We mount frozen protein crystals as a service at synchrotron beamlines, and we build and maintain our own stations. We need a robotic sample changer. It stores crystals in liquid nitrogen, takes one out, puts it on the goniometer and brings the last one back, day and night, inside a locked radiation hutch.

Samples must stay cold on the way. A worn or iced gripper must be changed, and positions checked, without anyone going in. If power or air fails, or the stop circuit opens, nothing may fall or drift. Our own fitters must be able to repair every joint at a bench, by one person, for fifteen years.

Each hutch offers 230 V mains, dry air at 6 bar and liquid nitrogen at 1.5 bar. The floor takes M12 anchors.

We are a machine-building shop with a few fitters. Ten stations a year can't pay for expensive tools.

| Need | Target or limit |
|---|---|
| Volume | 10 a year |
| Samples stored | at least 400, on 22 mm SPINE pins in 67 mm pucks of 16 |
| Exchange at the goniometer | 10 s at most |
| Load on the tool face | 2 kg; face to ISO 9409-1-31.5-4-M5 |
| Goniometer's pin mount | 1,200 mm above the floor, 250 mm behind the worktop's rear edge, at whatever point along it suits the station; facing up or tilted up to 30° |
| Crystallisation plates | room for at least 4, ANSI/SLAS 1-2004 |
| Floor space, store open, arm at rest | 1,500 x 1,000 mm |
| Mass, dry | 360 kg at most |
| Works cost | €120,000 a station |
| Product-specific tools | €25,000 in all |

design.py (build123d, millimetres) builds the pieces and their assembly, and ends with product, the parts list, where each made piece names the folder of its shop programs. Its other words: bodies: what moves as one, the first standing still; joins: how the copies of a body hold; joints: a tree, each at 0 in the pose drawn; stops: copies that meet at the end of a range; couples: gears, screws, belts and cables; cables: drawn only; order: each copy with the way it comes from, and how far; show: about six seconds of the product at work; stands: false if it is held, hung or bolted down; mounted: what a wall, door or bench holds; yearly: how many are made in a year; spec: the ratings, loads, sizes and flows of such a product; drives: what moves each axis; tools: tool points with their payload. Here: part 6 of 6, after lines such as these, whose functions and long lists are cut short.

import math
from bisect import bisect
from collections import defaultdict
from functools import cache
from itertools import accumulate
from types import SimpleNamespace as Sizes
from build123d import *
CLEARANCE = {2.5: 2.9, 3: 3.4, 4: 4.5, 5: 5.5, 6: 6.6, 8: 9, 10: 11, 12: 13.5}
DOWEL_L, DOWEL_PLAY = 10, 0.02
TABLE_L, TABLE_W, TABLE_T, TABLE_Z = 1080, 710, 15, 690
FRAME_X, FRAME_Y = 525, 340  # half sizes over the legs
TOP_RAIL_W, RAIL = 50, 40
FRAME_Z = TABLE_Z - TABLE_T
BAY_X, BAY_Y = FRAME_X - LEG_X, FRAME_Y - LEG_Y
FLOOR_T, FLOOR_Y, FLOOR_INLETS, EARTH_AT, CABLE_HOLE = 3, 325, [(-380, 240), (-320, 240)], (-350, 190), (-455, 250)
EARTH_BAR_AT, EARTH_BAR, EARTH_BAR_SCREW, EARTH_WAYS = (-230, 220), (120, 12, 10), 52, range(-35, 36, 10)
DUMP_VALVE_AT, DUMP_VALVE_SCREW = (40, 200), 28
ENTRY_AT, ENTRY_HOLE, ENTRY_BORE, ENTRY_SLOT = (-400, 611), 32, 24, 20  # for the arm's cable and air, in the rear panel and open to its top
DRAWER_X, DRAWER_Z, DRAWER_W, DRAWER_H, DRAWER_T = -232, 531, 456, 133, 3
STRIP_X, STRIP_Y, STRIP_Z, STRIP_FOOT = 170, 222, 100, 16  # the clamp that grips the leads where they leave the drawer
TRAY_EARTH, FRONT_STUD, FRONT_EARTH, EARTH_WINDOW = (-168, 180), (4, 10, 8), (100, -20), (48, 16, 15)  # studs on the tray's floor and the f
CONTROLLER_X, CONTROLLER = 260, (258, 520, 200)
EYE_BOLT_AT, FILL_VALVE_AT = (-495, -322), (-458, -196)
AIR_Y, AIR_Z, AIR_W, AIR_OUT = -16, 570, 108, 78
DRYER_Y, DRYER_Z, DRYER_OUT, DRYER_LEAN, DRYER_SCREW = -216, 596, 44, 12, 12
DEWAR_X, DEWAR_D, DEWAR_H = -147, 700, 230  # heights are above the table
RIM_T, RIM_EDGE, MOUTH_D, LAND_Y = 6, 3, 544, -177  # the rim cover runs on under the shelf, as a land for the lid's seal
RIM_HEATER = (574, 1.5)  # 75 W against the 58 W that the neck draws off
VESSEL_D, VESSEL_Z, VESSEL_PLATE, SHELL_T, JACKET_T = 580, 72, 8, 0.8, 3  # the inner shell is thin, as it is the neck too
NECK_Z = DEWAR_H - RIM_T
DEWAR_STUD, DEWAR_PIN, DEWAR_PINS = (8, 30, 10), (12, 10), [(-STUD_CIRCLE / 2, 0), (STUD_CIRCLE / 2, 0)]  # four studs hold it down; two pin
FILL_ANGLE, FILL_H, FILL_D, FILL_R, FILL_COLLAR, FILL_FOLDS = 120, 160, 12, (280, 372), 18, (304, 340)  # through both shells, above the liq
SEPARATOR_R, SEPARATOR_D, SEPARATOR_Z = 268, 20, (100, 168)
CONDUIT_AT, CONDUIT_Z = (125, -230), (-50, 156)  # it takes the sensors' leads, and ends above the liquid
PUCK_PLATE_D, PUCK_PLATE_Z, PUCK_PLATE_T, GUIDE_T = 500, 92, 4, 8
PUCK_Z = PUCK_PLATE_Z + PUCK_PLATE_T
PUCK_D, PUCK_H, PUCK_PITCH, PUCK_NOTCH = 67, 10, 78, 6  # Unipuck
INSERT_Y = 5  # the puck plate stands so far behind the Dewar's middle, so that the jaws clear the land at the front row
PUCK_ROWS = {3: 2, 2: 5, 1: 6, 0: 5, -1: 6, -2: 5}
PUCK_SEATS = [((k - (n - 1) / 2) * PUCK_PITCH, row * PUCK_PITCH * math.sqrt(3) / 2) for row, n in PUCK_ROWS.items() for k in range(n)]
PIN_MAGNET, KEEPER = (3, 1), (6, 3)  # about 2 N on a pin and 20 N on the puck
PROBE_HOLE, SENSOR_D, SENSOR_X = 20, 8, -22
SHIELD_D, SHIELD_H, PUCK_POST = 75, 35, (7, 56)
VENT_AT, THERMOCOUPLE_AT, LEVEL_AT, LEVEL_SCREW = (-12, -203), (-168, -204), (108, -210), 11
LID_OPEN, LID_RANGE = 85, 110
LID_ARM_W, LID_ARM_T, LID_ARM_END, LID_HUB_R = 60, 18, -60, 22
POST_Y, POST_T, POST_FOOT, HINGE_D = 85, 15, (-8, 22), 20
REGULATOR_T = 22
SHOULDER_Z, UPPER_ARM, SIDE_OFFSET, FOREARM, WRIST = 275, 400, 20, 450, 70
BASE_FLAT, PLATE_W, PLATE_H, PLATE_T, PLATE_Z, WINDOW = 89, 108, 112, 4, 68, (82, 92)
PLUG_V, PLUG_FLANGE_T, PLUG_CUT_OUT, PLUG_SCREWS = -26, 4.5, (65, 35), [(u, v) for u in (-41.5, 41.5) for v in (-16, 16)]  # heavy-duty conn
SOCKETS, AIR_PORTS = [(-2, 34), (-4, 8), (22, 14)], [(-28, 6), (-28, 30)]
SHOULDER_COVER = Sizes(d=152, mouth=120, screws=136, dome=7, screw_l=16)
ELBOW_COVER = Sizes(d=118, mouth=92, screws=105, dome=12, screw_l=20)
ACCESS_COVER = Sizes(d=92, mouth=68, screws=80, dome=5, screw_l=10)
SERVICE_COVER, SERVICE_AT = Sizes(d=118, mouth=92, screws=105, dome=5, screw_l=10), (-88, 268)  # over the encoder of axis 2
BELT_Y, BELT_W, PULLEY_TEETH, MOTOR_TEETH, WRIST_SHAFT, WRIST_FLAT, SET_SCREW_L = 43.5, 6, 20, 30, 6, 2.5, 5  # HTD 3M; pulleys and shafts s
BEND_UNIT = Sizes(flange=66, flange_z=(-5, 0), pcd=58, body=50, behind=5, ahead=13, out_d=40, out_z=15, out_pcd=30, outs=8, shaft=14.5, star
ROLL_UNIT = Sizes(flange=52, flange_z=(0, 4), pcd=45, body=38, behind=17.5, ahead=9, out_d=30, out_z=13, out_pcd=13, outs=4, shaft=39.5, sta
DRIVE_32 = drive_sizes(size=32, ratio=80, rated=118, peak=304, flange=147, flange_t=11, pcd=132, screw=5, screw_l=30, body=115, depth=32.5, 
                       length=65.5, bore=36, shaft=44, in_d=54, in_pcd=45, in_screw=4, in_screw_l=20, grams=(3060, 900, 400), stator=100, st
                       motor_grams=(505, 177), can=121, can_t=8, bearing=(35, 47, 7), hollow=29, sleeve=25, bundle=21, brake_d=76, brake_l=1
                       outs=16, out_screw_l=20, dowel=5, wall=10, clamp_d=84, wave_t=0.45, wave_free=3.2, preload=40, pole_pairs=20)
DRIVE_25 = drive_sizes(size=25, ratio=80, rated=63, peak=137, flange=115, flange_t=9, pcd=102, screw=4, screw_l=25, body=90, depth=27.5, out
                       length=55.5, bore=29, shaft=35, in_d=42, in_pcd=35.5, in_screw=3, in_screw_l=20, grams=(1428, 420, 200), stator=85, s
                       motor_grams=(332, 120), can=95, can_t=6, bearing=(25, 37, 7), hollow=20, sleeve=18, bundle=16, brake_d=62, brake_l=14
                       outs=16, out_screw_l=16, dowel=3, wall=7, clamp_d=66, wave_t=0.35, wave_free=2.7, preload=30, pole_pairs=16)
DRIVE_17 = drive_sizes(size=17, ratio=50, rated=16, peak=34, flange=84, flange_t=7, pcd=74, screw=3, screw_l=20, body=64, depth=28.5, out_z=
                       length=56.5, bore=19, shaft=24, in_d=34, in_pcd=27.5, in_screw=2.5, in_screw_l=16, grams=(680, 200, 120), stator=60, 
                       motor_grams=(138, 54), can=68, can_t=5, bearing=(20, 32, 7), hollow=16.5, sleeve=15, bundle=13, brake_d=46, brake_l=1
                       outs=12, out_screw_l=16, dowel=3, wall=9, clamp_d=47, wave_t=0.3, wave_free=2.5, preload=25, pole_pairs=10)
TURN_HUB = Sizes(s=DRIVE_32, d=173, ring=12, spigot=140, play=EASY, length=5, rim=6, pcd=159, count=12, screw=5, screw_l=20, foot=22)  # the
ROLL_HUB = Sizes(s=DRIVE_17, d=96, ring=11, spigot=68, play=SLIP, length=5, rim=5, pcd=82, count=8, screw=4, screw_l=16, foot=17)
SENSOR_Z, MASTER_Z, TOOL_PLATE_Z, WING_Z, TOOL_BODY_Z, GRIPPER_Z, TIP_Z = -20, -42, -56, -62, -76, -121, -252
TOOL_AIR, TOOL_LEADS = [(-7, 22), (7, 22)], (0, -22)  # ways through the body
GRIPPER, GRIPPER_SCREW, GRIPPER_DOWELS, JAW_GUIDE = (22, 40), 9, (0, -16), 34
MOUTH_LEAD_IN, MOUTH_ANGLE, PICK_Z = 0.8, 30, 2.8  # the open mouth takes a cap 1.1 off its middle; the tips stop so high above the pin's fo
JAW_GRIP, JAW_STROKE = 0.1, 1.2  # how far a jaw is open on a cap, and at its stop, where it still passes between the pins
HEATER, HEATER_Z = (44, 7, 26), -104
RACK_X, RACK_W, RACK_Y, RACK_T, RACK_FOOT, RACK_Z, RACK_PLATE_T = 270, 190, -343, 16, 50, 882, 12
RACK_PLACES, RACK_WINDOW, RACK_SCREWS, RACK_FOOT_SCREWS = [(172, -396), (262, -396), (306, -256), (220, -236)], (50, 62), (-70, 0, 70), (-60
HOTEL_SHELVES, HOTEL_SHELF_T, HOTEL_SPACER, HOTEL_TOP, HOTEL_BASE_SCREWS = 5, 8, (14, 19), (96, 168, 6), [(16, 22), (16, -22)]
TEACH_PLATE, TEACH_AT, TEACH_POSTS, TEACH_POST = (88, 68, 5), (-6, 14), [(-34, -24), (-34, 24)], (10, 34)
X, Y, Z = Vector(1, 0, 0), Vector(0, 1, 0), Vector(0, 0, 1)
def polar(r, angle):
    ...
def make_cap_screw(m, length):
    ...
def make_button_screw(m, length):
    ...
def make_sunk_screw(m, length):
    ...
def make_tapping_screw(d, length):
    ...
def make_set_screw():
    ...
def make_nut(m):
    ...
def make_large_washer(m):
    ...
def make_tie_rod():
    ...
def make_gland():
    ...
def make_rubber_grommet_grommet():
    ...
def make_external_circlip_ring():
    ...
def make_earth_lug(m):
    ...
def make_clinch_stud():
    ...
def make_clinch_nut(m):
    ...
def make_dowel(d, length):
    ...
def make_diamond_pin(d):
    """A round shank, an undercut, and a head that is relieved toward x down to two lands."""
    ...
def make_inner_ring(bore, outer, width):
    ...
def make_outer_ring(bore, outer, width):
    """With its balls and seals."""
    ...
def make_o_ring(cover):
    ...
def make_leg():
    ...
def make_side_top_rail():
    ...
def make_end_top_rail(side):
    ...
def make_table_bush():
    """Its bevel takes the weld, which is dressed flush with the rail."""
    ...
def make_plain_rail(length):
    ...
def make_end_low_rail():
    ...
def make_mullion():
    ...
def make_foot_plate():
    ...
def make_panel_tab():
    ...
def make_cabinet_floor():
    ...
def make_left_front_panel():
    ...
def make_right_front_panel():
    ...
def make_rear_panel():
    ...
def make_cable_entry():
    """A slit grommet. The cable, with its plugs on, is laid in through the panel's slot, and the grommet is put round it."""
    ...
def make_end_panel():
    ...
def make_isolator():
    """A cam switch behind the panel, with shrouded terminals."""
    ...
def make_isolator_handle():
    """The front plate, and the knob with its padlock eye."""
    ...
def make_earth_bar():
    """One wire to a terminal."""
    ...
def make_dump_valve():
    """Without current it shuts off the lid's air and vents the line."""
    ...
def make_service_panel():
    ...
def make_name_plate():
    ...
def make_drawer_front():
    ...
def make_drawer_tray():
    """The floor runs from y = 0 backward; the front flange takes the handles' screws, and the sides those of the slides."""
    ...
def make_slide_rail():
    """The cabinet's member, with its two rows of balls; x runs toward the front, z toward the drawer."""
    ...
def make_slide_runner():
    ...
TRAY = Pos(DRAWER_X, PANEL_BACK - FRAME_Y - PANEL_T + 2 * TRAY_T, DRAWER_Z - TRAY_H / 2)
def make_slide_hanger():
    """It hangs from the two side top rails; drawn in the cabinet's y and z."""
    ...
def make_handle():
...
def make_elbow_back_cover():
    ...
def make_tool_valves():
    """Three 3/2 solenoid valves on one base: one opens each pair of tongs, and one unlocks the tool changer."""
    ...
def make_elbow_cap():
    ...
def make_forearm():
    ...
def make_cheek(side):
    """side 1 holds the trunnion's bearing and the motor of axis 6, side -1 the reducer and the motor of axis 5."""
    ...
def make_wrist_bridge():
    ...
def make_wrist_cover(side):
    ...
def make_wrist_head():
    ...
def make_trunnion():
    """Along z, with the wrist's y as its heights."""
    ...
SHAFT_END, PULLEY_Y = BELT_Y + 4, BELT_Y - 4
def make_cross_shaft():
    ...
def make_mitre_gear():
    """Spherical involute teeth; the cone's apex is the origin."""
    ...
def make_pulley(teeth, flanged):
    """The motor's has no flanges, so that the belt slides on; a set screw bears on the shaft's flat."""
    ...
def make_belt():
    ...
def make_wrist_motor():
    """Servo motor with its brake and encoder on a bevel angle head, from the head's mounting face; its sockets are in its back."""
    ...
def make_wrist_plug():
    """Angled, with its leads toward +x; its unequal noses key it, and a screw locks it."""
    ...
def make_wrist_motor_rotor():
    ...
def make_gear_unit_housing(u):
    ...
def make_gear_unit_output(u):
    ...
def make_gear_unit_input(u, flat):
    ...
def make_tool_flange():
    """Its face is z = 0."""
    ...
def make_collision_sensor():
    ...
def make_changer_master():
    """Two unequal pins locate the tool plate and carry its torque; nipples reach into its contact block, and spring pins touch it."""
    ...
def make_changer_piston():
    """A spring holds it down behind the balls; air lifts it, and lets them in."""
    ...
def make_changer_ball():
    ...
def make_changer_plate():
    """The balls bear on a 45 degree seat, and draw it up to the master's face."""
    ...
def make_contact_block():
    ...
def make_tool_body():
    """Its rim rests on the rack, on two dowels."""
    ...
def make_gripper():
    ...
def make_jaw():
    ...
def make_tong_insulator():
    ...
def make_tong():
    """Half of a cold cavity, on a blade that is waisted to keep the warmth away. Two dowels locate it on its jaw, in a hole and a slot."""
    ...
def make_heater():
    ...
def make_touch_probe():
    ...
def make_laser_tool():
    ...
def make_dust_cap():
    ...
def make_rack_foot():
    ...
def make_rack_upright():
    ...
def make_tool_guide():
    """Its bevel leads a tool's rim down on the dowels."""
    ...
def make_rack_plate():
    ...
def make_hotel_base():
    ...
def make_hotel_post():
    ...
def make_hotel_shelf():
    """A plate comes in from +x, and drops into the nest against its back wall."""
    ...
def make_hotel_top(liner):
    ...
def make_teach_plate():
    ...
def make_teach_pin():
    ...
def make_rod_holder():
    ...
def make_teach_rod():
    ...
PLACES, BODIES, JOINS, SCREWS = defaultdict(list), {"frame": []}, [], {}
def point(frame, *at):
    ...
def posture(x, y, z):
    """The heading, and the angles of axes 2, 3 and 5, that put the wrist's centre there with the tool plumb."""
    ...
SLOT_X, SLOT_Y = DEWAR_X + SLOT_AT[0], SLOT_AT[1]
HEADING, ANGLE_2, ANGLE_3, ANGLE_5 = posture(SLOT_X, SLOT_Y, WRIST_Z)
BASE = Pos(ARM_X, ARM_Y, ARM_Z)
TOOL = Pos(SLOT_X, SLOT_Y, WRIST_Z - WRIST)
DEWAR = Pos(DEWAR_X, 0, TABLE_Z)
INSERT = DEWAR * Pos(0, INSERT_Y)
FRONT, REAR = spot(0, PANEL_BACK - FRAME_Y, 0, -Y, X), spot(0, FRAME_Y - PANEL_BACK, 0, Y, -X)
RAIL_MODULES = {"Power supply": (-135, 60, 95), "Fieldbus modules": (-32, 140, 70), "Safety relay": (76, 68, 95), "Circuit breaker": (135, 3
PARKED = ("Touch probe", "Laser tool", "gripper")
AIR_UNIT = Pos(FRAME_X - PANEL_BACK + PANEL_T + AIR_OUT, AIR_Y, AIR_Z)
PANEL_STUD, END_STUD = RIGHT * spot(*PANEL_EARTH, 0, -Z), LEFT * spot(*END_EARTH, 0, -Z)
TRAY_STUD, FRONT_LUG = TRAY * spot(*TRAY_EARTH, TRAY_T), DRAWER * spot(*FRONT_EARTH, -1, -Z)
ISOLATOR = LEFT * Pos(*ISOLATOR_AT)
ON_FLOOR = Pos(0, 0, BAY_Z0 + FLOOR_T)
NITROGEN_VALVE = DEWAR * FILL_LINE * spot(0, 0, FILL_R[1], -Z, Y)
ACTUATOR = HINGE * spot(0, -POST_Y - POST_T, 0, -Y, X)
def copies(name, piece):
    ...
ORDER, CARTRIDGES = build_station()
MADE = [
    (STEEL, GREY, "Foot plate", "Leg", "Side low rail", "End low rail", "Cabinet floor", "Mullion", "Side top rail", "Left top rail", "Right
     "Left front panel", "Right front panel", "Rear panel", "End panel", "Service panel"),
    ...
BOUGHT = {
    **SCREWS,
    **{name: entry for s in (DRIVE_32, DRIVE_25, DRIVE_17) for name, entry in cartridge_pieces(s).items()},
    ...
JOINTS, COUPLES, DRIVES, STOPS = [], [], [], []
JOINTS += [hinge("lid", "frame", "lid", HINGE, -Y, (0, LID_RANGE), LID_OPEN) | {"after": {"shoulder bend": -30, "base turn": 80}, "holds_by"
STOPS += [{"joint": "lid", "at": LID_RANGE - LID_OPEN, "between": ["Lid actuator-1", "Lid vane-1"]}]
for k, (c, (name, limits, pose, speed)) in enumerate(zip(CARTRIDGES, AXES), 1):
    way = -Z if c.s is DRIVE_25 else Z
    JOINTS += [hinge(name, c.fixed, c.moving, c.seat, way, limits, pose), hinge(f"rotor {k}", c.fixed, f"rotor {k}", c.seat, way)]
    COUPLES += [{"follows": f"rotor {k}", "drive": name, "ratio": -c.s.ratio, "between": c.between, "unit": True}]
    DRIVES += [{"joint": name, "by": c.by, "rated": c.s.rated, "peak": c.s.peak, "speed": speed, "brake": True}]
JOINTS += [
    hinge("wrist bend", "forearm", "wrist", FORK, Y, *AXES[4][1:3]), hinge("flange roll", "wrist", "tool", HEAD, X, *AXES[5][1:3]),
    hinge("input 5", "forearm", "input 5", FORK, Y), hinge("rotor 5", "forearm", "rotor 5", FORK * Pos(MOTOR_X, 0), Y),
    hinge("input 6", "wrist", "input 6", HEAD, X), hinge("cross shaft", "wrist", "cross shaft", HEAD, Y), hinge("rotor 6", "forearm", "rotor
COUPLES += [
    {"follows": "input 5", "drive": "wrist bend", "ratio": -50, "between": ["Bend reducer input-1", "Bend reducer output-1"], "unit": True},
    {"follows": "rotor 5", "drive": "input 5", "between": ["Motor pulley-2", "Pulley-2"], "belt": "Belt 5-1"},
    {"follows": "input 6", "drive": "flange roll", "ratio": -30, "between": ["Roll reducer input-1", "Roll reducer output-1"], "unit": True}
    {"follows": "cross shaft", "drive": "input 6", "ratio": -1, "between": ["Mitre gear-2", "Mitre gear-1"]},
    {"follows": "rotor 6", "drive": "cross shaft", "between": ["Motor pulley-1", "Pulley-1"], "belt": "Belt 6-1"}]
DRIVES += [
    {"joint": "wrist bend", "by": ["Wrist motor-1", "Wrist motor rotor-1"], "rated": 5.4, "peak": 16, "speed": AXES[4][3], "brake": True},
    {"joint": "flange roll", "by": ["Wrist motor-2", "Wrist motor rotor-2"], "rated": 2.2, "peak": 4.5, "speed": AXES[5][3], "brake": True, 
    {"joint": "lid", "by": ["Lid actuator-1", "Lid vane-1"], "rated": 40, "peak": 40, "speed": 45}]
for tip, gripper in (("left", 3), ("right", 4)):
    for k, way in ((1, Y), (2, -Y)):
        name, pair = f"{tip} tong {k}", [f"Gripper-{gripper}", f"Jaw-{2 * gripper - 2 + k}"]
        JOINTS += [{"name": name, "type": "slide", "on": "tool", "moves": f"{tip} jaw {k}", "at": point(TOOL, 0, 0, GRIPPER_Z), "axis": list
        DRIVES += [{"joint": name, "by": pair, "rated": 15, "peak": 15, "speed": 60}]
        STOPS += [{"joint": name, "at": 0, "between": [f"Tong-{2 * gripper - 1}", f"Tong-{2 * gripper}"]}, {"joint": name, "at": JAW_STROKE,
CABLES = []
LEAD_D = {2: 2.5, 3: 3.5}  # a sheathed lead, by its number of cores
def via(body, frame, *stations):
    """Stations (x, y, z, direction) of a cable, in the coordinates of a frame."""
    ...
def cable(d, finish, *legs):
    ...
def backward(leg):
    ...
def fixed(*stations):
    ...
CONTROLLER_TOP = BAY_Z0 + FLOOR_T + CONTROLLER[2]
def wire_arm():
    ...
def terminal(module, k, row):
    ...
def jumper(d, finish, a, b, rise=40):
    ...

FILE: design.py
def from_drawer(d, finish, start, *legs):
    """Through the clamp at the back of the drawer."""  # each has a loop behind it, so that the drawer pulls out
    x = start[-1][1].X - DRAWER_X
    cable(d, finish, start, via("frame", TRAY, (x, STRIP_Y - 4, STRIP_Z, Y), (x, STRIP_Y + 4, STRIP_Z, Y)), *legs)


def on_earth_bar(k, side):
    """Into one of its terminals, from the back or the front."""
    return via("frame", ON_FLOOR * Pos(*EARTH_BAR_AT), (EARTH_WAYS[k], side * 6, EARTH_BAR[2] / 2, -Y * side))

def wire_cabinet():
    breaker, supply, modules, relay = "Circuit breaker", "Power supply", "Fieldbus modules", "Safety relay"
    x, y = FLOOR_INLETS[0]
    cable(8, "black", fixed((x, y, 20, Z), (x, y, 190, Z)))
    cable(3, "green", fixed((x, y, 190, Z), (x + 50, y + 20, 215, (1, 0.2, -0.2)), (-272, 262, 160, (0.4, -0.2, -1))), on_earth_bar(0, 1))
    cable(3, "green", via("frame", ON_FLOOR * Pos(*EARTH_AT), (21, 0, 2.8, X)), on_earth_bar(1, -1))
    cable(3, "green", backward(on_earth_bar(7, -1)), fixed((-120, 150, 150, X), (CONTROLLER_X - CONTROLLER[0] / 2, 130, 170, X)))
    cable(3, "green", backward(on_earth_bar(6, -1)), fixed((-140, 130, 170, (1, -0.3, 0.6)), (60, 60, 420, (1, -0.4, 0.8)), (480, -105, 560, (1, -0.6, 0))), via("frame", PANEL_STUD, (14, 0, 1.9, -X)))
    cable(3, "green", backward(on_earth_bar(2, -1)), fixed((-330, 90, 220, (-1, -0.6, 0.8)), (-500, -10, 390, (-0.6, 0.6, 0.3))), via("frame", END_STUD, (14, 0, 1.9, -X)))
    from_drawer(3, "green", terminal(supply, 2, 1), fixed((-330, 20, 480, (0.2, 0.5, -1)), (-240, 150, 170, (0, 0.4, -1))), on_earth_bar(3, -1))
    from_drawer(3, "green", via("frame", TRAY_STUD, (14, 0, 1.9, X), (46, -8, 50, Z)), fixed((-310, 20, 480, (0.2, 0.5, -1)), (-228, 150, 170, (0, 0.4, -1))), on_earth_bar(4, -1))
    from_drawer(3, "green", terminal("Earth terminal", 0, 1), fixed((-100, 20, 480, (-0.3, 0.5, -1)), (-212, 150, 170, (-0.1, 0.4, -1))), on_earth_bar(5, -1))
    cable(3, "green", via("frame", FRONT_LUG, (14, 0, 1.9, X), (40, -10, 22, (0.6, -0.4, 1))), backward(terminal("Earth terminal", 0, -1)))
    pole = lambda u, k: via("frame", ISOLATOR, (19 * u, 22 * k - 11, -24, -X * u))
    for k, finish in enumerate(("brown", "blue")):
        cable(3, finish, fixed((x + 4 * k - 2, y, 190, Z), (-460 + 4 * k, 215, 350 + 22 * k, (-0.5, -0.3, 1))), pole(-1, k))
        from_drawer(3, finish, terminal(breaker, k, 1), fixed((-150, 0, 440 + 4 * k, (-1, 0.3, -0.6)), (-440, 30, 420 + 22 * k, (-1, 0.2, -0.2))), pole(1, k))
        jumper(3, finish, terminal(breaker, k, -1), terminal(supply, k, -1), 30 + 4 * k)
        from_drawer(3, finish, terminal(breaker, 2 + k, 1), fixed((20, 0, 570, X), (CONTROLLER_X + 70 + 3 * k, 100, CONTROLLER_TOP, -Z)))
        from_drawer(3, finish, terminal(relay, 8 + k, 1), fixed((300, -160, DRYER_Z + 3 * k - 1.5, (1, -0.3, 0)), (FRAME_X - 30, DRYER_Y, DRYER_Z + 3 * k - 1.5, X), (FRAME_X, DRYER_Y, DRYER_Z + 3 * k - 1.5, X)))
        jumper(3, finish, terminal(breaker, 3 + k, -1), terminal(relay, 8 + k, -1), 22)
    for k, finish in enumerate(("red", "black")):
        jumper(2, finish, terminal(supply, 6 + k, 1), terminal(modules, k, 1), 20 + 3 * k)
        jumper(2, finish, terminal(modules, 20 + k, 1), terminal(relay, k, 1), 20 + 3 * k)
        jumper(2, "violet", terminal(modules, 20 + k, -1), terminal(relay, 4 + k, -1), 14 + 3 * k)  # the lid's two outputs
    from_drawer(7, "yellow", terminal(relay, 2, 1), fixed((*FLOOR_INLETS[1], 300, -Z), (*FLOOR_INLETS[1], 20, -Z)))
    from_drawer(5, "yellow", terminal(relay, 3, 1), fixed((20, 14, 570, X), (CONTROLLER_X + 90, 100, CONTROLLER_TOP, -Z)))
    from_drawer(5, "grey", terminal(modules, 18, 1), fixed((20, 24, 570, X), (CONTROLLER_X + 105, 100, CONTROLLER_TOP, -Z)))
    from_drawer(5, "black", terminal(modules, 19, 1), fixed((20, 34, 570, X), (CONTROLLER_X + 118, 100, CONTROLLER_TOP, -Z)))  # ten cores: the tool's six and its valves' four
    through_table = lambda u, v: fixed((CABLE_HOLE[0] + u, CABLE_HOLE[1] + v, FRAME_Z - 20, Z), (CABLE_HOLE[0] + u, CABLE_HOLE[1] + v, TABLE_Z + 20, Z))
    up_to_lid = lambda u, v: through_table(u, v) + fixed((u - 512, 170 + v, 880, (-0.3, -0.3, 1)), (u - 560, 128 + v, 1050, (-0.2, -0.4, 1)), (u - 558, 60, 1105 + v, -Y))
    to_hole = lambda k: fixed((-380, 160 + 6 * k, AIR_Z, (-1, 1, 0.2)))
    dump, valve = ON_FLOOR * Pos(*DUMP_VALVE_AT), ACTUATOR * LID_VALVE_AT * Pos(0, REGULATOR_T)
    for k, finish in enumerate(("red", "black")):
        from_drawer(2, finish, terminal(modules, 2 + k, 1), to_hole(k + 1), through_table(4.4, 2.2 * k - 1.1), fixed((-400, 345, 790, (1, 0.7, 0.5))), via("frame", NITROGEN_VALVE, (15 + 4 * k, 10, -70, (1, 1.1, 0.1)), (42 + 4 * k, 36, -50, (0.5, 0, 1)), (48 + 4 * k, 18, -35, -Y)))
        from_drawer(2, finish, terminal(relay, 6 + k, 1), fixed((-60, 120, 400, (0.5, 0.5, -1))), via("frame", dump, (6 * k - 3, 0, 84, -Z)))
    for k, (finish, start) in enumerate((("violet", terminal(relay, 4, 1)), ("violet", terminal(relay, 5, 1)), ("black", terminal(supply, 8, 1)))):  # the lid valve: open, close and 0 V
        from_drawer(2, finish, start, to_hole(k + 3), up_to_lid(2.2 * k - 2, 4), via("frame", valve, (-8 + 3 * k, 66, 20, Z)))
    from_drawer(LEAD_D[3], "grey", terminal(modules, 4, 1), to_hole(6), up_to_lid(-4.6, 1), via("frame", ACTUATOR, (-42, 42, 56, (0.5, -0.5, 0.7)), (-29.5, 29.5, 63, (1, -1, 0))))  # three cores, for the lid's two switches
    inward = lambda s: via("frame", AIR_UNIT, (-25, 26 + s, 0, -X), (-AIR_OUT, 26 + s, 0, -X), (-AIR_OUT - 40, 26 + s, 0, -X))
    cable(4, "blue", inward(-2), fixed((110, 150, 400, (-0.3, 0.2, -1))), via("frame", dump, (12, 0, 36, -X)))
    cable(4, "blue", via("frame", dump, (-12, 0, 36, -X)), fixed((-100, 190, 400, (-0.6, 0, 1))), to_hole(0), up_to_lid(0, -3), via("frame", valve, (-8, 34, 20, Z)))
    entry = lambda v: via("frame", REAR * Pos(*ENTRY_AT), (0, v, -20, Z), (0, v, 8, Z)) + fixed((412, 400 - v, 672, (0.35, 0, 1)), (478, 358 - v, 778 + 2 * v, (0.8, -0.8, 0.5)))
    cable(16, "black", fixed((CONTROLLER_X + 95, 210, CONTROLLER_TOP + 30, Z), (380, 235, 530, (0.2, 0.25, 1))), entry(-3), via("frame", BASE * PLATE_PLACE, (58, PLUG_V, PLATE_T + 48, -X)))  # to the plug's hood
    cable(4, "blue", inward(2), fixed((405, 200, 600, (0, 1, 0.2))), entry(8), fixed((512, 270, 830, (0.2, -1, 0.1))), via("frame", BASE * PLATE_PLACE, (*AIR_PORTS[0], PLATE_T + 18, -Z)))
    hug = [(*polar(r, angle), z, (*polar(1, angle - 90), rise)) for r, angle, z, rise in ((357.5, 200, 26, 0), (357.5, 186, 26, 0), (357.5, 172, 26, 0), (357.5, 158, 26, 0), (360, 145, 28, 0.1), (384, 133, 92, 1.6))]
    cable(12, "grey", via("frame", Pos(*FILL_VALVE_AT, TABLE_Z) * FILL_OUTLET, (0, 0, 0, Z)), via("frame", DEWAR, *hug), via("frame", NITROGEN_VALVE, (-18, 0, -35, X)))  # an insulated stainless hose


def wire_dewar():
    """A row's lead has a core for each of its sensors and one in common; each sensor's two wires join it."""
    x, y = CONDUIT_AT
    top = CONDUIT_Z[1]
    leads = [via("frame", DEWAR, (*LEVEL_AT, DEWAR_H - 10, (1, 0.5, -0.8)), (124, -200, 186, -Z), (125, -216, 166, (0.1, -1, -0.1))), via("frame", DEWAR, (*THERMOCOUPLE_AT, NECK_Z - 2, (0.3, 0.2, -1)), (-140, -192, 196, (1, -0.2, -0.4)), (60, -226, 164, X))]
    for row in PUCK_ROWS:
        seats = [(u + SENSOR_X, v + INSERT_Y, PUCK_PLATE_Z - 4) for u, v in PUCK_SEATS if abs(v - row * PUCK_PITCH * math.sqrt(3) / 2) < 1]
        for u, v, z in seats:
            for k, finish in enumerate(("white", "black")):
                cable(1.2, finish, via("frame", DEWAR, (u + 3.8, v + 3.8, z + 1.5 * k, (1, 1, 0)), (u + 22 + 4 * k, v + 19, z, X)))
        (first, v, z), last = seats[0], seats[-1][0]
        around = [(*polar(266, angle), z, (*polar(1, angle - 90), 0)) for angle in range(int(math.degrees(math.asin(v / 262))) - 12, -44, -20)]
        leads.append(via("frame", DEWAR, (first + 22, v + 19, z, X), (last + 26, v + 19, z, X), *around, (*polar(264, -55), 124, Z), (*polar(264, -57), top + 2, (-0.2, -0.2, 1))))
    lines = [(2.4, "white", polar(3.2, 45 * k), lead) for k, lead in enumerate(leads)]
    for side, finish in ((-1, "red"), (1, "black")):  # the rim heater's
        lines.append((1.5, finish, (0.8 * side, 0), via("frame", DEWAR, (*polar(MOUTH_D / 2, side - 68), NECK_Z - RIM_HEATER[1] / 2, (-0.3, 1, -0.4)), (*polar(240, side - 66), 190, -Z), (*polar(251, side / 2 - 64), 166, (0.7, -0.7, -0.1)))))
    for k, (d, finish, (a, b), lead) in enumerate(lines):
        conduit = via("frame", DEWAR, (x + a, y + b, top, -Z), (x + a, y + b, CONDUIT_Z[0] - 14, -Z))
        loop = fixed((-70, -60, 604 + a, (-0.4, 1, 0)), (-170 - 4 * k, 20, 590, (-1, 0, -0.2)))
        from_drawer(d, finish, terminal("Fieldbus modules", 8 + k, 1), backward(lead + conduit + loop))


TOOL_CORES = {"gripper": ("24 V", "0 V"), "Laser tool": ("24 V", "0 V", "4-20 mA"), "Touch probe": ("24 V", "0 V", "switch")}  # of the changer's four contacts


def wire_tools():
    for frame, body, kind in [(TOOL, "tool", "gripper")] + [(Pos(x, y, RACK_Z - WING_Z), "frame", kind) for (x, y), kind in zip(RACK_PLACES, PARKED)]:
        down = lambda x, y: ((x, y, TOOL_PLATE_Z, -Z), (x, y, TOOL_BODY_Z - 2, -Z))
        y, z, lean = {"gripper": (TOOL_LEADS[1], HEATER_Z + 14, 0), "Laser tool": (-18, -90, 0.5), "Touch probe": (-17, -90, 0.5)}[kind]
        cable(LEAD_D[len(TOOL_CORES[kind])], "black", via(body, frame, *down(*TOOL_LEADS), (0, y, z, (0, lean, -1))))
        for x, y in TOOL_AIR * (kind == "gripper"):
            cable(2, "blue", via(body, frame, *down(x, y), (x, GRIPPER[1] / 2, -92, (0, -1, -1))))


wire_arm()
wire_cabinet()
wire_dewar()
wire_tools()


def tongs_at(x, y, z, yaw=0):
    """The joints' values that put the middle of the tongs' tips there."""
    heading, shoulder, elbow, bend = posture(x, y, z - TIP_Z + WRIST)
    values = {"base turn": heading - HEADING, "shoulder bend": shoulder - ANGLE_2, "elbow bend": elbow - ANGLE_3, "wrist bend": bend - ANGLE_5, "flange roll": heading - HEADING - yaw}
    return {name: round(value, 2) for name, value in values.items()}


def jaws(gap):
    return {f"{tip} tong {k}": gap for tip in ("left", "right") for k in (1, 2)}


PIN_A, PIN_B = ((INSERT * Pos(0, 0, PUCK_Z) * PIN_PLACES[k]).position for k in (0, 2))
OVER_PINS = lambda height: tongs_at(*((PIN_A + PIN_B) / 2 + Z * height), math.degrees(math.atan2((PIN_A - PIN_B).Y, (PIN_A - PIN_B).X)) - 180)
SHOW = [{"move": move, "seconds": seconds} for move, seconds in (
    (tongs_at(SLOT_X, SLOT_Y, TABLE_Z + DEWAR_H + 40), 0.4), (OVER_PINS(170) | jaws(JAW_STROKE), 0.7), (OVER_PINS(65), 0.35), (OVER_PINS(30), 0.2), (OVER_PINS(PICK_Z), 0.25), (jaws(JAW_GRIP), 0.3),
    (OVER_PINS(15), 0.2), (OVER_PINS(35), 0.15), (OVER_PINS(70), 0.15), (OVER_PINS(260), 0.5),
    ({"base turn": 80, "shoulder bend": -5, "elbow bend": 10, "forearm roll": 75, "wrist bend": -10, "flange roll": 60}, 1.4), ({"lid": -LID_OPEN} | jaws(JAW_STROKE), 1.5))]

if __name__ == "__main__":
    assembly = Compound(children=[
        *copies("Foot plate", make_foot_plate()),  # Foot plate
        *copies("Leg", make_leg()),  # Leg
        *copies("Side low rail", make_plain_rail(2 * BAY_X)),  # Side low rail
        *copies("End low rail", make_end_low_rail()),  # End low rail
        *copies("Cabinet floor", make_cabinet_floor()),  # Cabinet floor
        *copies("Clinch nut M6", make_clinch_nut(6)),  # Clinch nut M6
        *copies("Mullion", make_mullion()),  # Mullion
        *copies("Side top rail", make_side_top_rail()),  # Side top rail
        *copies("Left top rail", make_end_top_rail(-1)),  # Left top rail
        *copies("Right top rail", make_end_top_rail(1)),  # Right top rail
        *copies("Cross rail", make_plain_rail(2 * (FRAME_Y - TOP_RAIL_W))),  # Cross rail
        *copies("Slide hanger", make_slide_hanger()),  # Slide hanger
        *copies("Table bush", make_table_bush()),  # Table bush
        *copies("Panel tab", make_panel_tab()),  # Panel tab
        *copies("Controller", make_controller()),  # Controller
        *copies("Cable gland", make_gland()),  # Cable gland
        *copies("Earth lug M6", make_earth_lug(6)),  # Earth lug M6
        *copies("Earth bar", make_earth_bar()),  # Earth bar
        *copies("Dump valve", make_dump_valve()),  # Dump valve
        *copies("Table plate", make_table_plate()),  # Table plate
        *copies("Eye bolt", make_eye_bolt()),  # Eye bolt
        *copies("Fill valve", make_fill_valve()),  # Fill valve
        *copies("Inner shell", make_inner_shell()),  # Inner shell
        *copies("Inner floor", make_vessel_floor(VESSEL_D, SHELL_T, [FLOOR_RELIEF, CONDUIT_RELIEF])),  # Inner floor
        *copies("Neck ring", make_neck_ring()),  # Neck ring
        *copies("Bellows tube", make_bellows_tube()),  # Bellows tube
        *copies("Plate post", make_plate_post()),  # Plate post
        *copies("Centre pin", make_centre_pin()),  # Centre pin
        *copies("Getter", make_getter()),  # Getter
        *copies("Floor strut", make_floor_strut()),  # Floor strut
        *copies("Insulation", make_blanket()),  # Insulation
        *copies("Outer shell", make_outer_shell()),  # Outer shell
        *copies("Outer floor", make_vessel_floor(DEWAR_D, JACKET_T, [CONDUIT_RELIEF], DEWAR_PINS)),  # Outer floor
        *copies("Weld stud", make_weld_stud(*DEWAR_STUD)),  # Weld stud
        *copies("Locating pin", make_locating_pin()),  # Locating pin
        *copies("Pump-out valve", make_pump_valve()),  # Pump-out valve
        *copies("Burst disc", make_burst_disc()),  # Burst disc
        *copies("Fill pipe", make_fill_pipe()),  # Fill pipe
        *copies("Phase separator", make_phase_separator()),  # Phase separator
        *copies("Dowel 3x10", make_dowel(3, DOWEL_L)),  # Dowel 3x10
        *copies("Puck plate", make_puck_plate()),  # Puck plate
        *copies("Puck sensor", make_puck_sensor()),  # Puck sensor
        *copies("Puck guide", make_puck_guide()),  # Puck guide
        *copies("Puck shield", make_tube(SHIELD_D, 2, SHIELD_H)),  # Puck shield
        *copies("Neck collar", make_neck_collar()),  # Neck collar
        *copies("Rim heater", make_rim_heater()),  # Rim heater
        *copies("Rim cover", make_rim_cover()),  # Rim cover
        *copies("Puck", make_puck()),  # Puck
        *copies("Puck post", make_puck_post()),  # Puck post
        *copies("Pin magnet", make_magnet(*PIN_MAGNET)),  # Pin magnet
        *copies("Puck magnet", make_magnet(*KEEPER)),  # Puck magnet
        *copies("Sample pin", make_sample_pin()),  # Sample pin
        *copies("Port shelf", make_port_shelf()),  # Port shelf
        *copies("Drying port", make_port_bush(22, 10)),  # Drying port
        *copies("Loading port", make_port_bush(30, 5)),  # Loading port
        *copies("Circlip", make_external_circlip_ring()),  # Circlip
        *copies("Thermocouple", make_thermocouple()),  # Thermocouple
        *copies("Level probe", make_level_probe()),  # Level probe
        *copies("Washer M8", make_large_washer(8)),  # Washer M8
        *copies("Nut M8", make_nut(8)),  # Nut M8
        *copies("Nitrogen valve", make_nitrogen_valve()),  # Nitrogen valve
        *copies("Lead gland", make_lead_gland()),  # Lead gland
        *copies("Hinge foot", make_hinge_foot()),  # Hinge foot
        *copies("Drive post", make_hinge_post(-1)),  # Drive post
        *copies("Bearing 6004 inner ring", make_inner_ring(20, 42, 12)),  # Bearing 6004 inner ring
        *copies("Bearing 6004 outer ring", make_outer_ring(20, 42, 12)),  # Bearing 6004 outer ring
        *copies("Idler post", make_hinge_post(1)),  # Idler post
        *copies("Lid arm", make_lid_arm()),  # Lid arm
        *copies("Hinge spacer", make_spacer(26, HINGE_D + 0.2, POST_Y - LID_ARM_W / 2)),  # Hinge spacer
        *copies("Hinge shaft", make_hinge_shaft()),  # Hinge shaft
        *copies("Dowel 6x40", make_dowel(6, 40)),  # Dowel 6x40
        *copies("Lid vane", make_lid_vane()),  # Lid vane
        *copies("Lid actuator", make_lid_actuator()),  # Lid actuator
        *copies("Lid regulator", make_lid_regulator()),  # Lid regulator
        *copies("Lid valve", make_lid_valve()),  # Lid valve
        *copies("Lid plate", make_lid_plate()),  # Lid plate
        *copies("Lid plug", make_lid_plug()),  # Lid plug
        *copies("Lid pan", make_lid_pan()),  # Lid pan
        *copies("Lid seal", make_lid_seal()),  # Lid seal
        *copies("Hotel base", make_hotel_base()),  # Hotel base
        *copies("Hotel post", make_hotel_post()),  # Hotel post
        *copies("Hotel shelf", make_hotel_shelf()),  # Hotel shelf
        *copies("Hotel spacer", make_spacer(HOTEL_SPACER[0], CLEARANCE[6], HOTEL_SPACER[1])),  # Hotel spacer
        *copies("Hotel liner", make_hotel_top(True)),  # Hotel liner
        *copies("Hotel top", make_hotel_top(False)),  # Hotel top
        *copies("Tie rod", make_tie_rod()),  # Tie rod
        *copies("Nut M6", make_nut(6)),  # Nut M6
        *copies("Teach post", make_spacer(TEACH_POST[0], CLEARANCE[5], TEACH_POST[1])),  # Teach post
        *copies("Teach plate", make_teach_plate()),  # Teach plate
        *copies("Teach pin", make_teach_pin()),  # Teach pin
        *copies("Rod holder", make_rod_holder()),  # Rod holder
        *copies("Teach rod", make_teach_rod()),  # Teach rod
        *copies("Rack foot", make_rack_foot()),  # Rack foot
        *copies("Rack upright", make_rack_upright()),  # Rack upright
        *copies("Rack plate", make_rack_plate()),  # Rack plate
        *copies("Tool guide", make_tool_guide()),  # Tool guide
        *copies("Dowel 5x10", make_dowel(5, 10)),  # Dowel 5x10
        *copies("Tool body", make_tool_body()),  # Tool body
        *copies("Touch probe", make_touch_probe()),  # Touch probe
        *copies("Changer plate", make_changer_plate()),  # Changer plate
        *copies("Contact block", make_contact_block()),  # Contact block
        *copies("Dust cap", make_dust_cap()),  # Dust cap
        *copies("Laser tool", make_laser_tool()),  # Laser tool
        *copies("Gripper", make_gripper()),  # Gripper
        *copies("Jaw", make_jaw()),  # Jaw
        *copies("Tong insulator", make_tong_insulator()),  # Tong insulator
        *copies("Tong", make_tong()),  # Tong
        *copies("Gripper heater", make_heater()),  # Gripper heater
        *copies("Pedestal plate", make_pedestal_plate()),  # Pedestal plate
        *copies("Harness clamp 32", make_harness_clamp(DRIVE_32)),  # Harness clamp 32
        *copies("Clamp bush 32", make_clamp_bush(DRIVE_32)),  # Clamp bush 32
        *copies("Pedestal riser", make_pedestal_riser()),  # Pedestal riser
        *copies("Dowel 8x16", make_dowel(8, 16)),  # Dowel 8x16
        *copies("Diamond pin 3x10", make_diamond_pin(3)),  # Diamond pin 3x10
        *copies("Diamond pin 5x10", make_diamond_pin(5)),  # Diamond pin 5x10
        *copies("Base", make_base()),  # Base
        *copies("Connector plate", make_connector_plate()),  # Connector plate
        *copies("Standoff", make_standoff()),  # Standoff
        *copies("Arm plug", make_arm_plug()),  # Arm plug
        *copies("User socket", make_round_fitting(12, 20, 24)),  # User socket
        *copies("Air fitting", make_round_fitting(8, 14, 18)),  # Air fitting
        *copies("Base board", make_base_board()),  # Base board
        *copies("Reducer housing 32", make_reducer_housing(DRIVE_32)),  # Reducer housing 32
        *copies("Reducer input 32", make_reducer_input(DRIVE_32)),  # Reducer input 32
        *copies("Reducer output 32", make_reducer_output(DRIVE_32)),  # Reducer output 32
        *copies("Rotor shaft 32", make_rotor_shaft(DRIVE_32)),  # Rotor shaft 32
        *copies("Rotor 32", make_rotor(DRIVE_32)),  # Rotor 32
        *copies("Motor housing 32", make_motor_housing(DRIVE_32)),  # Motor housing 32
        *copies("Bearing 6807 inner ring", make_inner_ring(35, 47, 7)),  # Bearing 6807 inner ring
        *copies("Bearing 6807 outer ring", make_outer_ring(35, 47, 7)),  # Bearing 6807 outer ring
        *copies("Stator 32", make_stator(DRIVE_32)),  # Stator 32
        *copies("Wave washer 32", make_wave_washer(DRIVE_32)),  # Wave washer 32
        *copies("Brake disc 32", make_brake_disc(DRIVE_32)),  # Brake disc 32
        *copies("Brake body 32", make_brake_body(DRIVE_32)),  # Brake body 32
        *copies("Code disc 32", make_code_disc(DRIVE_32)),  # Code disc 32
        *copies("Encoder carrier 32", make_encoder_carrier(DRIVE_32)),  # Encoder carrier 32
        *copies("Cable sleeve 32", make_cable_sleeve(DRIVE_32)),  # Cable sleeve 32
        *copies("Sleeve bush 32", make_sleeve_bush(DRIVE_32)),  # Sleeve bush 32
        *copies("Encoder board", make_encoder_board()),  # Encoder board
        *copies("Motor plug", make_motor_plug()),  # Motor plug
        *copies("V-ring 32", make_v_ring(DRIVE_32)),  # V-ring 32
        *copies("Turn flange", make_hub_flange(TURN_HUB)),  # Turn flange
        *copies("Shoulder", make_shoulder()),  # Shoulder
        *copies("Upper arm", make_upper_arm()),  # Upper arm
        *copies("Reducer housing 25", make_reducer_housing(DRIVE_25)),  # Reducer housing 25
        *copies("Reducer input 25", make_reducer_input(DRIVE_25)),  # Reducer input 25
        *copies("Reducer output 25", make_reducer_output(DRIVE_25)),  # Reducer output 25
        *copies("Rotor shaft 25", make_rotor_shaft(DRIVE_25)),  # Rotor shaft 25
        *copies("Rotor 25", make_rotor(DRIVE_25)),  # Rotor 25
        *copies("Motor housing 25", make_motor_housing(DRIVE_25)),  # Motor housing 25
        *copies("Bearing 6805 inner ring", make_inner_ring(25, 37, 7)),  # Bearing 6805 inner ring
        *copies("Bearing 6805 outer ring", make_outer_ring(25, 37, 7)),  # Bearing 6805 outer ring
        *copies("Stator 25", make_stator(DRIVE_25)),  # Stator 25
        *copies("Wave washer 25", make_wave_washer(DRIVE_25)),  # Wave washer 25
        *copies("Brake disc 25", make_brake_disc(DRIVE_25)),  # Brake disc 25
        *copies("Brake body 25", make_brake_body(DRIVE_25)),  # Brake body 25
        *copies("Code disc 25", make_code_disc(DRIVE_25)),  # Code disc 25
        *copies("Encoder carrier 25", make_encoder_carrier(DRIVE_25)),  # Encoder carrier 25
        *copies("Cable sleeve 25", make_cable_sleeve(DRIVE_25)),  # Cable sleeve 25
        *copies("Sleeve bush 25", make_sleeve_bush(DRIVE_25)),  # Sleeve bush 25
        *copies("V-ring 25", make_v_ring(DRIVE_25)),  # V-ring 25
        *copies("Elbow", make_elbow()),  # Elbow
        *copies("Harness clamp 25", make_harness_clamp(DRIVE_25)),  # Harness clamp 25
        *copies("Clamp bush 25", make_clamp_bush(DRIVE_25)),  # Clamp bush 25
        *copies("Reducer housing 17", make_reducer_housing(DRIVE_17)),  # Reducer housing 17
        *copies("Reducer input 17", make_reducer_input(DRIVE_17)),  # Reducer input 17
        *copies("Reducer output 17", make_reducer_output(DRIVE_17)),  # Reducer output 17
        *copies("Rotor shaft 17", make_rotor_shaft(DRIVE_17)),  # Rotor shaft 17
        *copies("Rotor 17", make_rotor(DRIVE_17)),  # Rotor 17
        *copies("Motor housing 17", make_motor_housing(DRIVE_17)),  # Motor housing 17
        *copies("Stator 17", make_stator(DRIVE_17)),  # Stator 17
        *copies("Wave washer 17", make_wave_washer(DRIVE_17)),  # Wave washer 17
        *copies("Brake disc 17", make_brake_disc(DRIVE_17)),  # Brake disc 17
        *copies("Brake body 17", make_brake_body(DRIVE_17)),  # Brake body 17
        *copies("Code disc 17", make_code_disc(DRIVE_17)),  # Code disc 17
        *copies("Encoder carrier 17", make_encoder_carrier(DRIVE_17)),  # Encoder carrier 17
        *copies("Cable sleeve 17", make_cable_sleeve(DRIVE_17)),  # Cable sleeve 17
        *copies("Sleeve bush 17", make_sleeve_bush(DRIVE_17)),  # Sleeve bush 17
        *copies("V-ring 17", make_v_ring(DRIVE_17)),  # V-ring 17
        *copies("Roll flange", make_hub_flange(ROLL_HUB)),  # Roll flange
        *copies("Harness clamp 17", make_harness_clamp(DRIVE_17)),  # Harness clamp 17
        *copies("Clamp bush 17", make_clamp_bush(DRIVE_17)),  # Clamp bush 17
        *copies("Forearm", make_forearm()),  # Forearm
        *copies("Wrist head", make_wrist_head()),  # Wrist head
        *copies("Roll reducer housing", make_gear_unit_housing(ROLL_UNIT)),  # Roll reducer housing
        *copies("Roll reducer output", make_gear_unit_output(ROLL_UNIT)),  # Roll reducer output
        *copies("Roll reducer input", make_gear_unit_input(ROLL_UNIT, 9)),  # Roll reducer input

        *copies("Mitre gear", make_mitre_gear()),  # Mitre gear
        *copies("Tool flange", make_tool_flange()),  # Tool flange
        *copies("Trunnion", make_trunnion()),  # Trunnion
        *copies("Bearing 686 inner ring", make_inner_ring(6, 13, 5)),  # Bearing 686 inner ring
        *copies("Bearing 686 outer ring", make_outer_ring(6, 13, 5)),  # Bearing 686 outer ring
        *copies("Cross shaft", make_cross_shaft()),  # Cross shaft
        *copies("Reducer cheek", make_cheek(-1)),  # Reducer cheek
        *copies("Wrist motor rotor", make_wrist_motor_rotor()),  # Wrist motor rotor
        *copies("Wrist motor", make_wrist_motor()),  # Wrist motor
        *copies("Wrist plug", make_wrist_plug()),  # Wrist plug
        *copies("Earth lug M4", make_earth_lug(4)),  # Earth lug M4
        *copies("Bend reducer housing", make_gear_unit_housing(BEND_UNIT)),  # Bend reducer housing
        *copies("Bend reducer output", make_gear_unit_output(BEND_UNIT)),  # Bend reducer output
        *copies("Bend reducer input", make_gear_unit_input(BEND_UNIT, SHAFT_END - PULLEY_Y)),  # Bend reducer input
        *copies("Wrist bridge", make_wrist_bridge()),  # Wrist bridge
        *copies("Bearing cheek", make_cheek(1)),  # Bearing cheek
        *copies("Bearing 6804 inner ring", make_inner_ring(20, 32, 7)),  # Bearing 6804 inner ring
        *copies("Bearing 6804 outer ring", make_outer_ring(20, 32, 7)),  # Bearing 6804 outer ring
        *copies("Pulley", make_pulley(PULLEY_TEETH, True)),  # Pulley
        *copies("Motor pulley", make_pulley(MOTOR_TEETH, False)),  # Motor pulley
        *copies("Set screw M3x5", make_set_screw()),  # Set screw M3x5
        *copies("Belt 6", make_belt()),  # Belt 6
        *copies("Belt 5", make_belt()),  # Belt 5
        *copies("Near wrist cover", make_wrist_cover(1)),  # Near wrist cover
        *copies("Far wrist cover", make_wrist_cover(-1)),  # Far wrist cover
        *copies("Elbow back cover", make_elbow_back_cover()),  # Elbow back cover
        *copies("Tool valves", make_tool_valves()),  # Tool valves
        *copies("Elbow cap", make_elbow_cap()),  # Elbow cap
        *copies("Access cover", make_round_cover(ACCESS_COVER)),  # Access cover
        *copies("O-ring 65", make_o_ring(ACCESS_COVER)),  # O-ring 65
        *copies("Service cover", make_round_cover(SERVICE_COVER)),  # Service cover
        *copies("O-ring 89", make_o_ring(ELBOW_COVER)),  # O-ring 89
        *copies("Shoulder cover", make_round_cover(SHOULDER_COVER)),  # Shoulder cover
        *copies("O-ring 117", make_o_ring(SHOULDER_COVER)),  # O-ring 117
        *copies("Elbow cover", make_round_cover(ELBOW_COVER)),  # Elbow cover
        *copies("Collision sensor", make_collision_sensor()),  # Collision sensor
        *copies("Changer master", make_changer_master()),  # Changer master
        *copies("Changer piston", make_changer_piston()),  # Changer piston
        *copies("Changer ball", make_changer_ball()),  # Changer ball
        *copies("Service panel", make_service_panel()),  # Service panel
        *copies("Grommet", make_rubber_grommet_grommet()),  # Grommet
        *copies("Clinch nut M5", make_clinch_nut(5)),  # Clinch nut M5
        *copies("Clinch stud", make_clinch_stud()),  # Clinch stud
        *copies("Nut M4", make_nut(4)),  # Nut M4
        *copies("Air unit", make_air_unit()),  # Air unit
        *copies("Air bracket", make_air_bracket()),  # Air bracket
        *copies("Dryer", make_dryer()),  # Dryer
        *copies("End panel", make_end_panel()),  # End panel
        *copies("Isolator", make_isolator()),  # Isolator
        *copies("Isolator handle", make_isolator_handle()),  # Isolator handle
        *copies("Rear panel", make_rear_panel()),  # Rear panel
        *copies("Cable entry", make_cable_entry()),  # Cable entry
        *copies("Left front panel", make_left_front_panel()),  # Left front panel
        *copies("Clinch nut M4", make_clinch_nut(4)),  # Clinch nut M4
        *copies("Right front panel", make_right_front_panel()),  # Right front panel
        *copies("Name plate", make_name_plate()),  # Name plate
        *copies("Washer M4 red", make_large_washer(4)),  # Washer M4 red
        *copies("Drawer front", make_drawer_front()),  # Drawer front
        *copies("Earth stud", make_weld_stud(*FRONT_STUD)),  # Earth stud
        *copies("Handle", make_handle()),  # Handle
        *copies("Drawer tray", make_drawer_tray()),  # Drawer tray
        *copies("Slide rail", make_slide_rail()),  # Slide rail
        *copies("Slide runner", make_slide_runner()),  # Slide runner
        *copies("Mounting rail", make_din_rail()),  # Mounting rail
        *copies("Cable clamp", make_cable_clamp()),  # Cable clamp
        *copies("Power supply", make_rail_module(*RAIL_MODULES["Power supply"][1:])),  # Power supply
        *copies("Fieldbus modules", make_rail_module(*RAIL_MODULES["Fieldbus modules"][1:])),  # Fieldbus modules
        *copies("Safety relay", make_rail_module(*RAIL_MODULES["Safety relay"][1:])),  # Safety relay
        *copies("Circuit breaker", make_rail_module(*RAIL_MODULES["Circuit breaker"][1:])),  # Circuit breaker
        *copies("Earth terminal", make_rail_module(*RAIL_MODULES["Earth terminal"][1:])),  # Earth terminal
        *copies("Button screw M4x6", make_button_screw(4, 6)),  # Button screw M4x6
        *copies("Button screw M4x8 red", make_button_screw(4, 8)),  # Button screw M4x8 red
        *copies("Button screw M4x8", make_button_screw(4, 8)),  # Button screw M4x8
        *copies("Button screw M4x12 blue", make_button_screw(4, 12)),  # Button screw M4x12 blue
        *copies("Button screw M4x12 bright", make_button_screw(4, 12)),  # Button screw M4x12 bright
        *copies("Button screw M4x16", make_button_screw(4, 16)),  # Button screw M4x16
        *copies("Button screw M4x20 red", make_button_screw(4, 20)),  # Button screw M4x20 red
        *copies("Button screw M5x8", make_button_screw(5, 8)),  # Button screw M5x8
        *copies("Button screw M5x10", make_button_screw(5, 10)),  # Button screw M5x10
        *copies("Button screw M5x12", make_button_screw(5, 12)),  # Button screw M5x12
        *copies("Button screw M5x20 bright", make_button_screw(5, 20)),  # Button screw M5x20 bright
        *copies("Button screw M6x16", make_button_screw(6, 16)),  # Button screw M6x16
        *copies("Cap screw M2.5x16", make_cap_screw(2.5, 16)),  # Cap screw M2.5x16
        *copies("Cap screw M3x8", make_cap_screw(3, 8)),  # Cap screw M3x8
        *copies("Cap screw M3x10", make_cap_screw(3, 10)),  # Cap screw M3x10
        *copies("Cap screw M3x12", make_cap_screw(3, 12)),  # Cap screw M3x12
        *copies("Cap screw M3x16", make_cap_screw(3, 16)),  # Cap screw M3x16
        *copies("Cap screw M3x20", make_cap_screw(3, 20)),  # Cap screw M3x20
        *copies("Cap screw M3x45", make_cap_screw(3, 45)),  # Cap screw M3x45
        *copies("Cap screw M4x6", make_cap_screw(4, 6)),  # Cap screw M4x6
        *copies("Cap screw M4x8 blue", make_cap_screw(4, 8)),  # Cap screw M4x8 blue
        *copies("Cap screw M4x10", make_cap_screw(4, 10)),  # Cap screw M4x10
        *copies("Cap screw M4x12", make_cap_screw(4, 12)),  # Cap screw M4x12
        *copies("Cap screw M4x16", make_cap_screw(4, 16)),  # Cap screw M4x16
        *copies("Cap screw M4x16 blue", make_cap_screw(4, 16)),  # Cap screw M4x16 blue
        *copies("Cap screw M4x20", make_cap_screw(4, 20)),  # Cap screw M4x20
        *copies("Cap screw M4x25", make_cap_screw(4, 25)),  # Cap screw M4x25
        *copies("Cap screw M4x45", make_cap_screw(4, 45)),  # Cap screw M4x45
        *copies("Cap screw M5x10", make_cap_screw(5, 10)),  # Cap screw M5x10
        *copies("Cap screw M5x16 red", make_cap_screw(5, 16)),  # Cap screw M5x16 red
        *copies("Cap screw M5x16", make_cap_screw(5, 16)),  # Cap screw M5x16
        *copies("Cap screw M5x20", make_cap_screw(5, 20)),  # Cap screw M5x20
        *copies("Cap screw M5x30", make_cap_screw(5, 30)),  # Cap screw M5x30
        *copies("Cap screw M5x45 red", make_cap_screw(5, 45)),  # Cap screw M5x45 red
        *copies("Cap screw M6x10", make_cap_screw(6, 10)),  # Cap screw M6x10
        *copies("Cap screw M6x20", make_cap_screw(6, 20)),  # Cap screw M6x20
        *copies("Cap screw M6x25", make_cap_screw(6, 25)),  # Cap screw M6x25
        *copies("Cap screw M8x20", make_cap_screw(8, 20)),  # Cap screw M8x20
        *copies("Cap screw M8x25", make_cap_screw(8, 25)),  # Cap screw M8x25
        *copies("Cap screw M10x25 red", make_cap_screw(10, 25)),  # Cap screw M10x25 red
        *copies("Cap screw M12x60", make_cap_screw(12, 60)),  # Cap screw M12x60
        *copies("Sunk screw M4x8", make_sunk_screw(4, 8)),  # Sunk screw M4x8
        *copies("Sunk screw M4x10", make_sunk_screw(4, 10)),  # Sunk screw M4x10
        *copies("Sunk screw M4x14 blue", make_sunk_screw(4, 14)),  # Sunk screw M4x14 blue
        *copies("Sunk screw M4x16 bright", make_sunk_screw(4, 16)),  # Sunk screw M4x16 bright
        *copies("Sunk screw M4x16", make_sunk_screw(4, 16)),  # Sunk screw M4x16
        *copies("Sunk screw M4x20", make_sunk_screw(4, 20)),  # Sunk screw M4x20
        *copies("Sunk screw M6x20", make_sunk_screw(6, 20)),  # Sunk screw M6x20
        *copies("Sunk screw M6x25", make_sunk_screw(6, 25)),  # Sunk screw M6x25
        *copies("Sunk screw M6x25 red", make_sunk_screw(6, 25)),  # Sunk screw M6x25 red
        *copies("Sunk screw M8x25 red", make_sunk_screw(8, 25)),  # Sunk screw M8x25 red
        *copies("Sunk screw M10x35", make_sunk_screw(10, 35)),  # Sunk screw M10x35
        *copies("Tapping screw 2.2x6.5", make_tapping_screw(2.2, 6.5)),  # Tapping screw 2.2x6.5
        *copies("Tapping screw 2.9x13", make_tapping_screw(2.9, 13)),  # Tapping screw 2.9x13
    ])

product = {
    "name": "Cryogenic sample changer",
    "yearly": 10,
    "pieces": {**{name: {"folder": name.lower().replace(" ", "_"), "material": material, "finish": finish} for material, finish, *names in MADE for name in names}, **BOUGHT},
    "bodies": BODIES,
    "joins": JOINS,
    "joints": JOINTS,
    "couples": COUPLES,
    "stops": STOPS,
    "drives": DRIVES,
    "tools": [{"on": "Tool flange-1", "at": point(TOOL, 0, 0, 0), "payload_kg": 2}],
    "cables": CABLES,
    "order": ORDER,
    "show": SHOW,
    "stands": False,
    "mounted": [f"Foot plate-{k}" for k in range(1, 5)],
    "spec": {
        "grams": 320000,
        "hot": {"Gripper heater-1": 45, "Gripper heater-2": 45, "Rim heater-1": 30, "Dryer-1": 80},
        "flows": [{"of": "liquid nitrogen", "bar": 1.5, "in": point(DEWAR * FILL_LINE, 0, 0, FILL_R[1] - 4), "out": point(DEWAR, *polar(SEPARATOR_R, FILL_ANGLE), SEPARATOR_Z[0] + 3), "bore": 8}],
    },
}
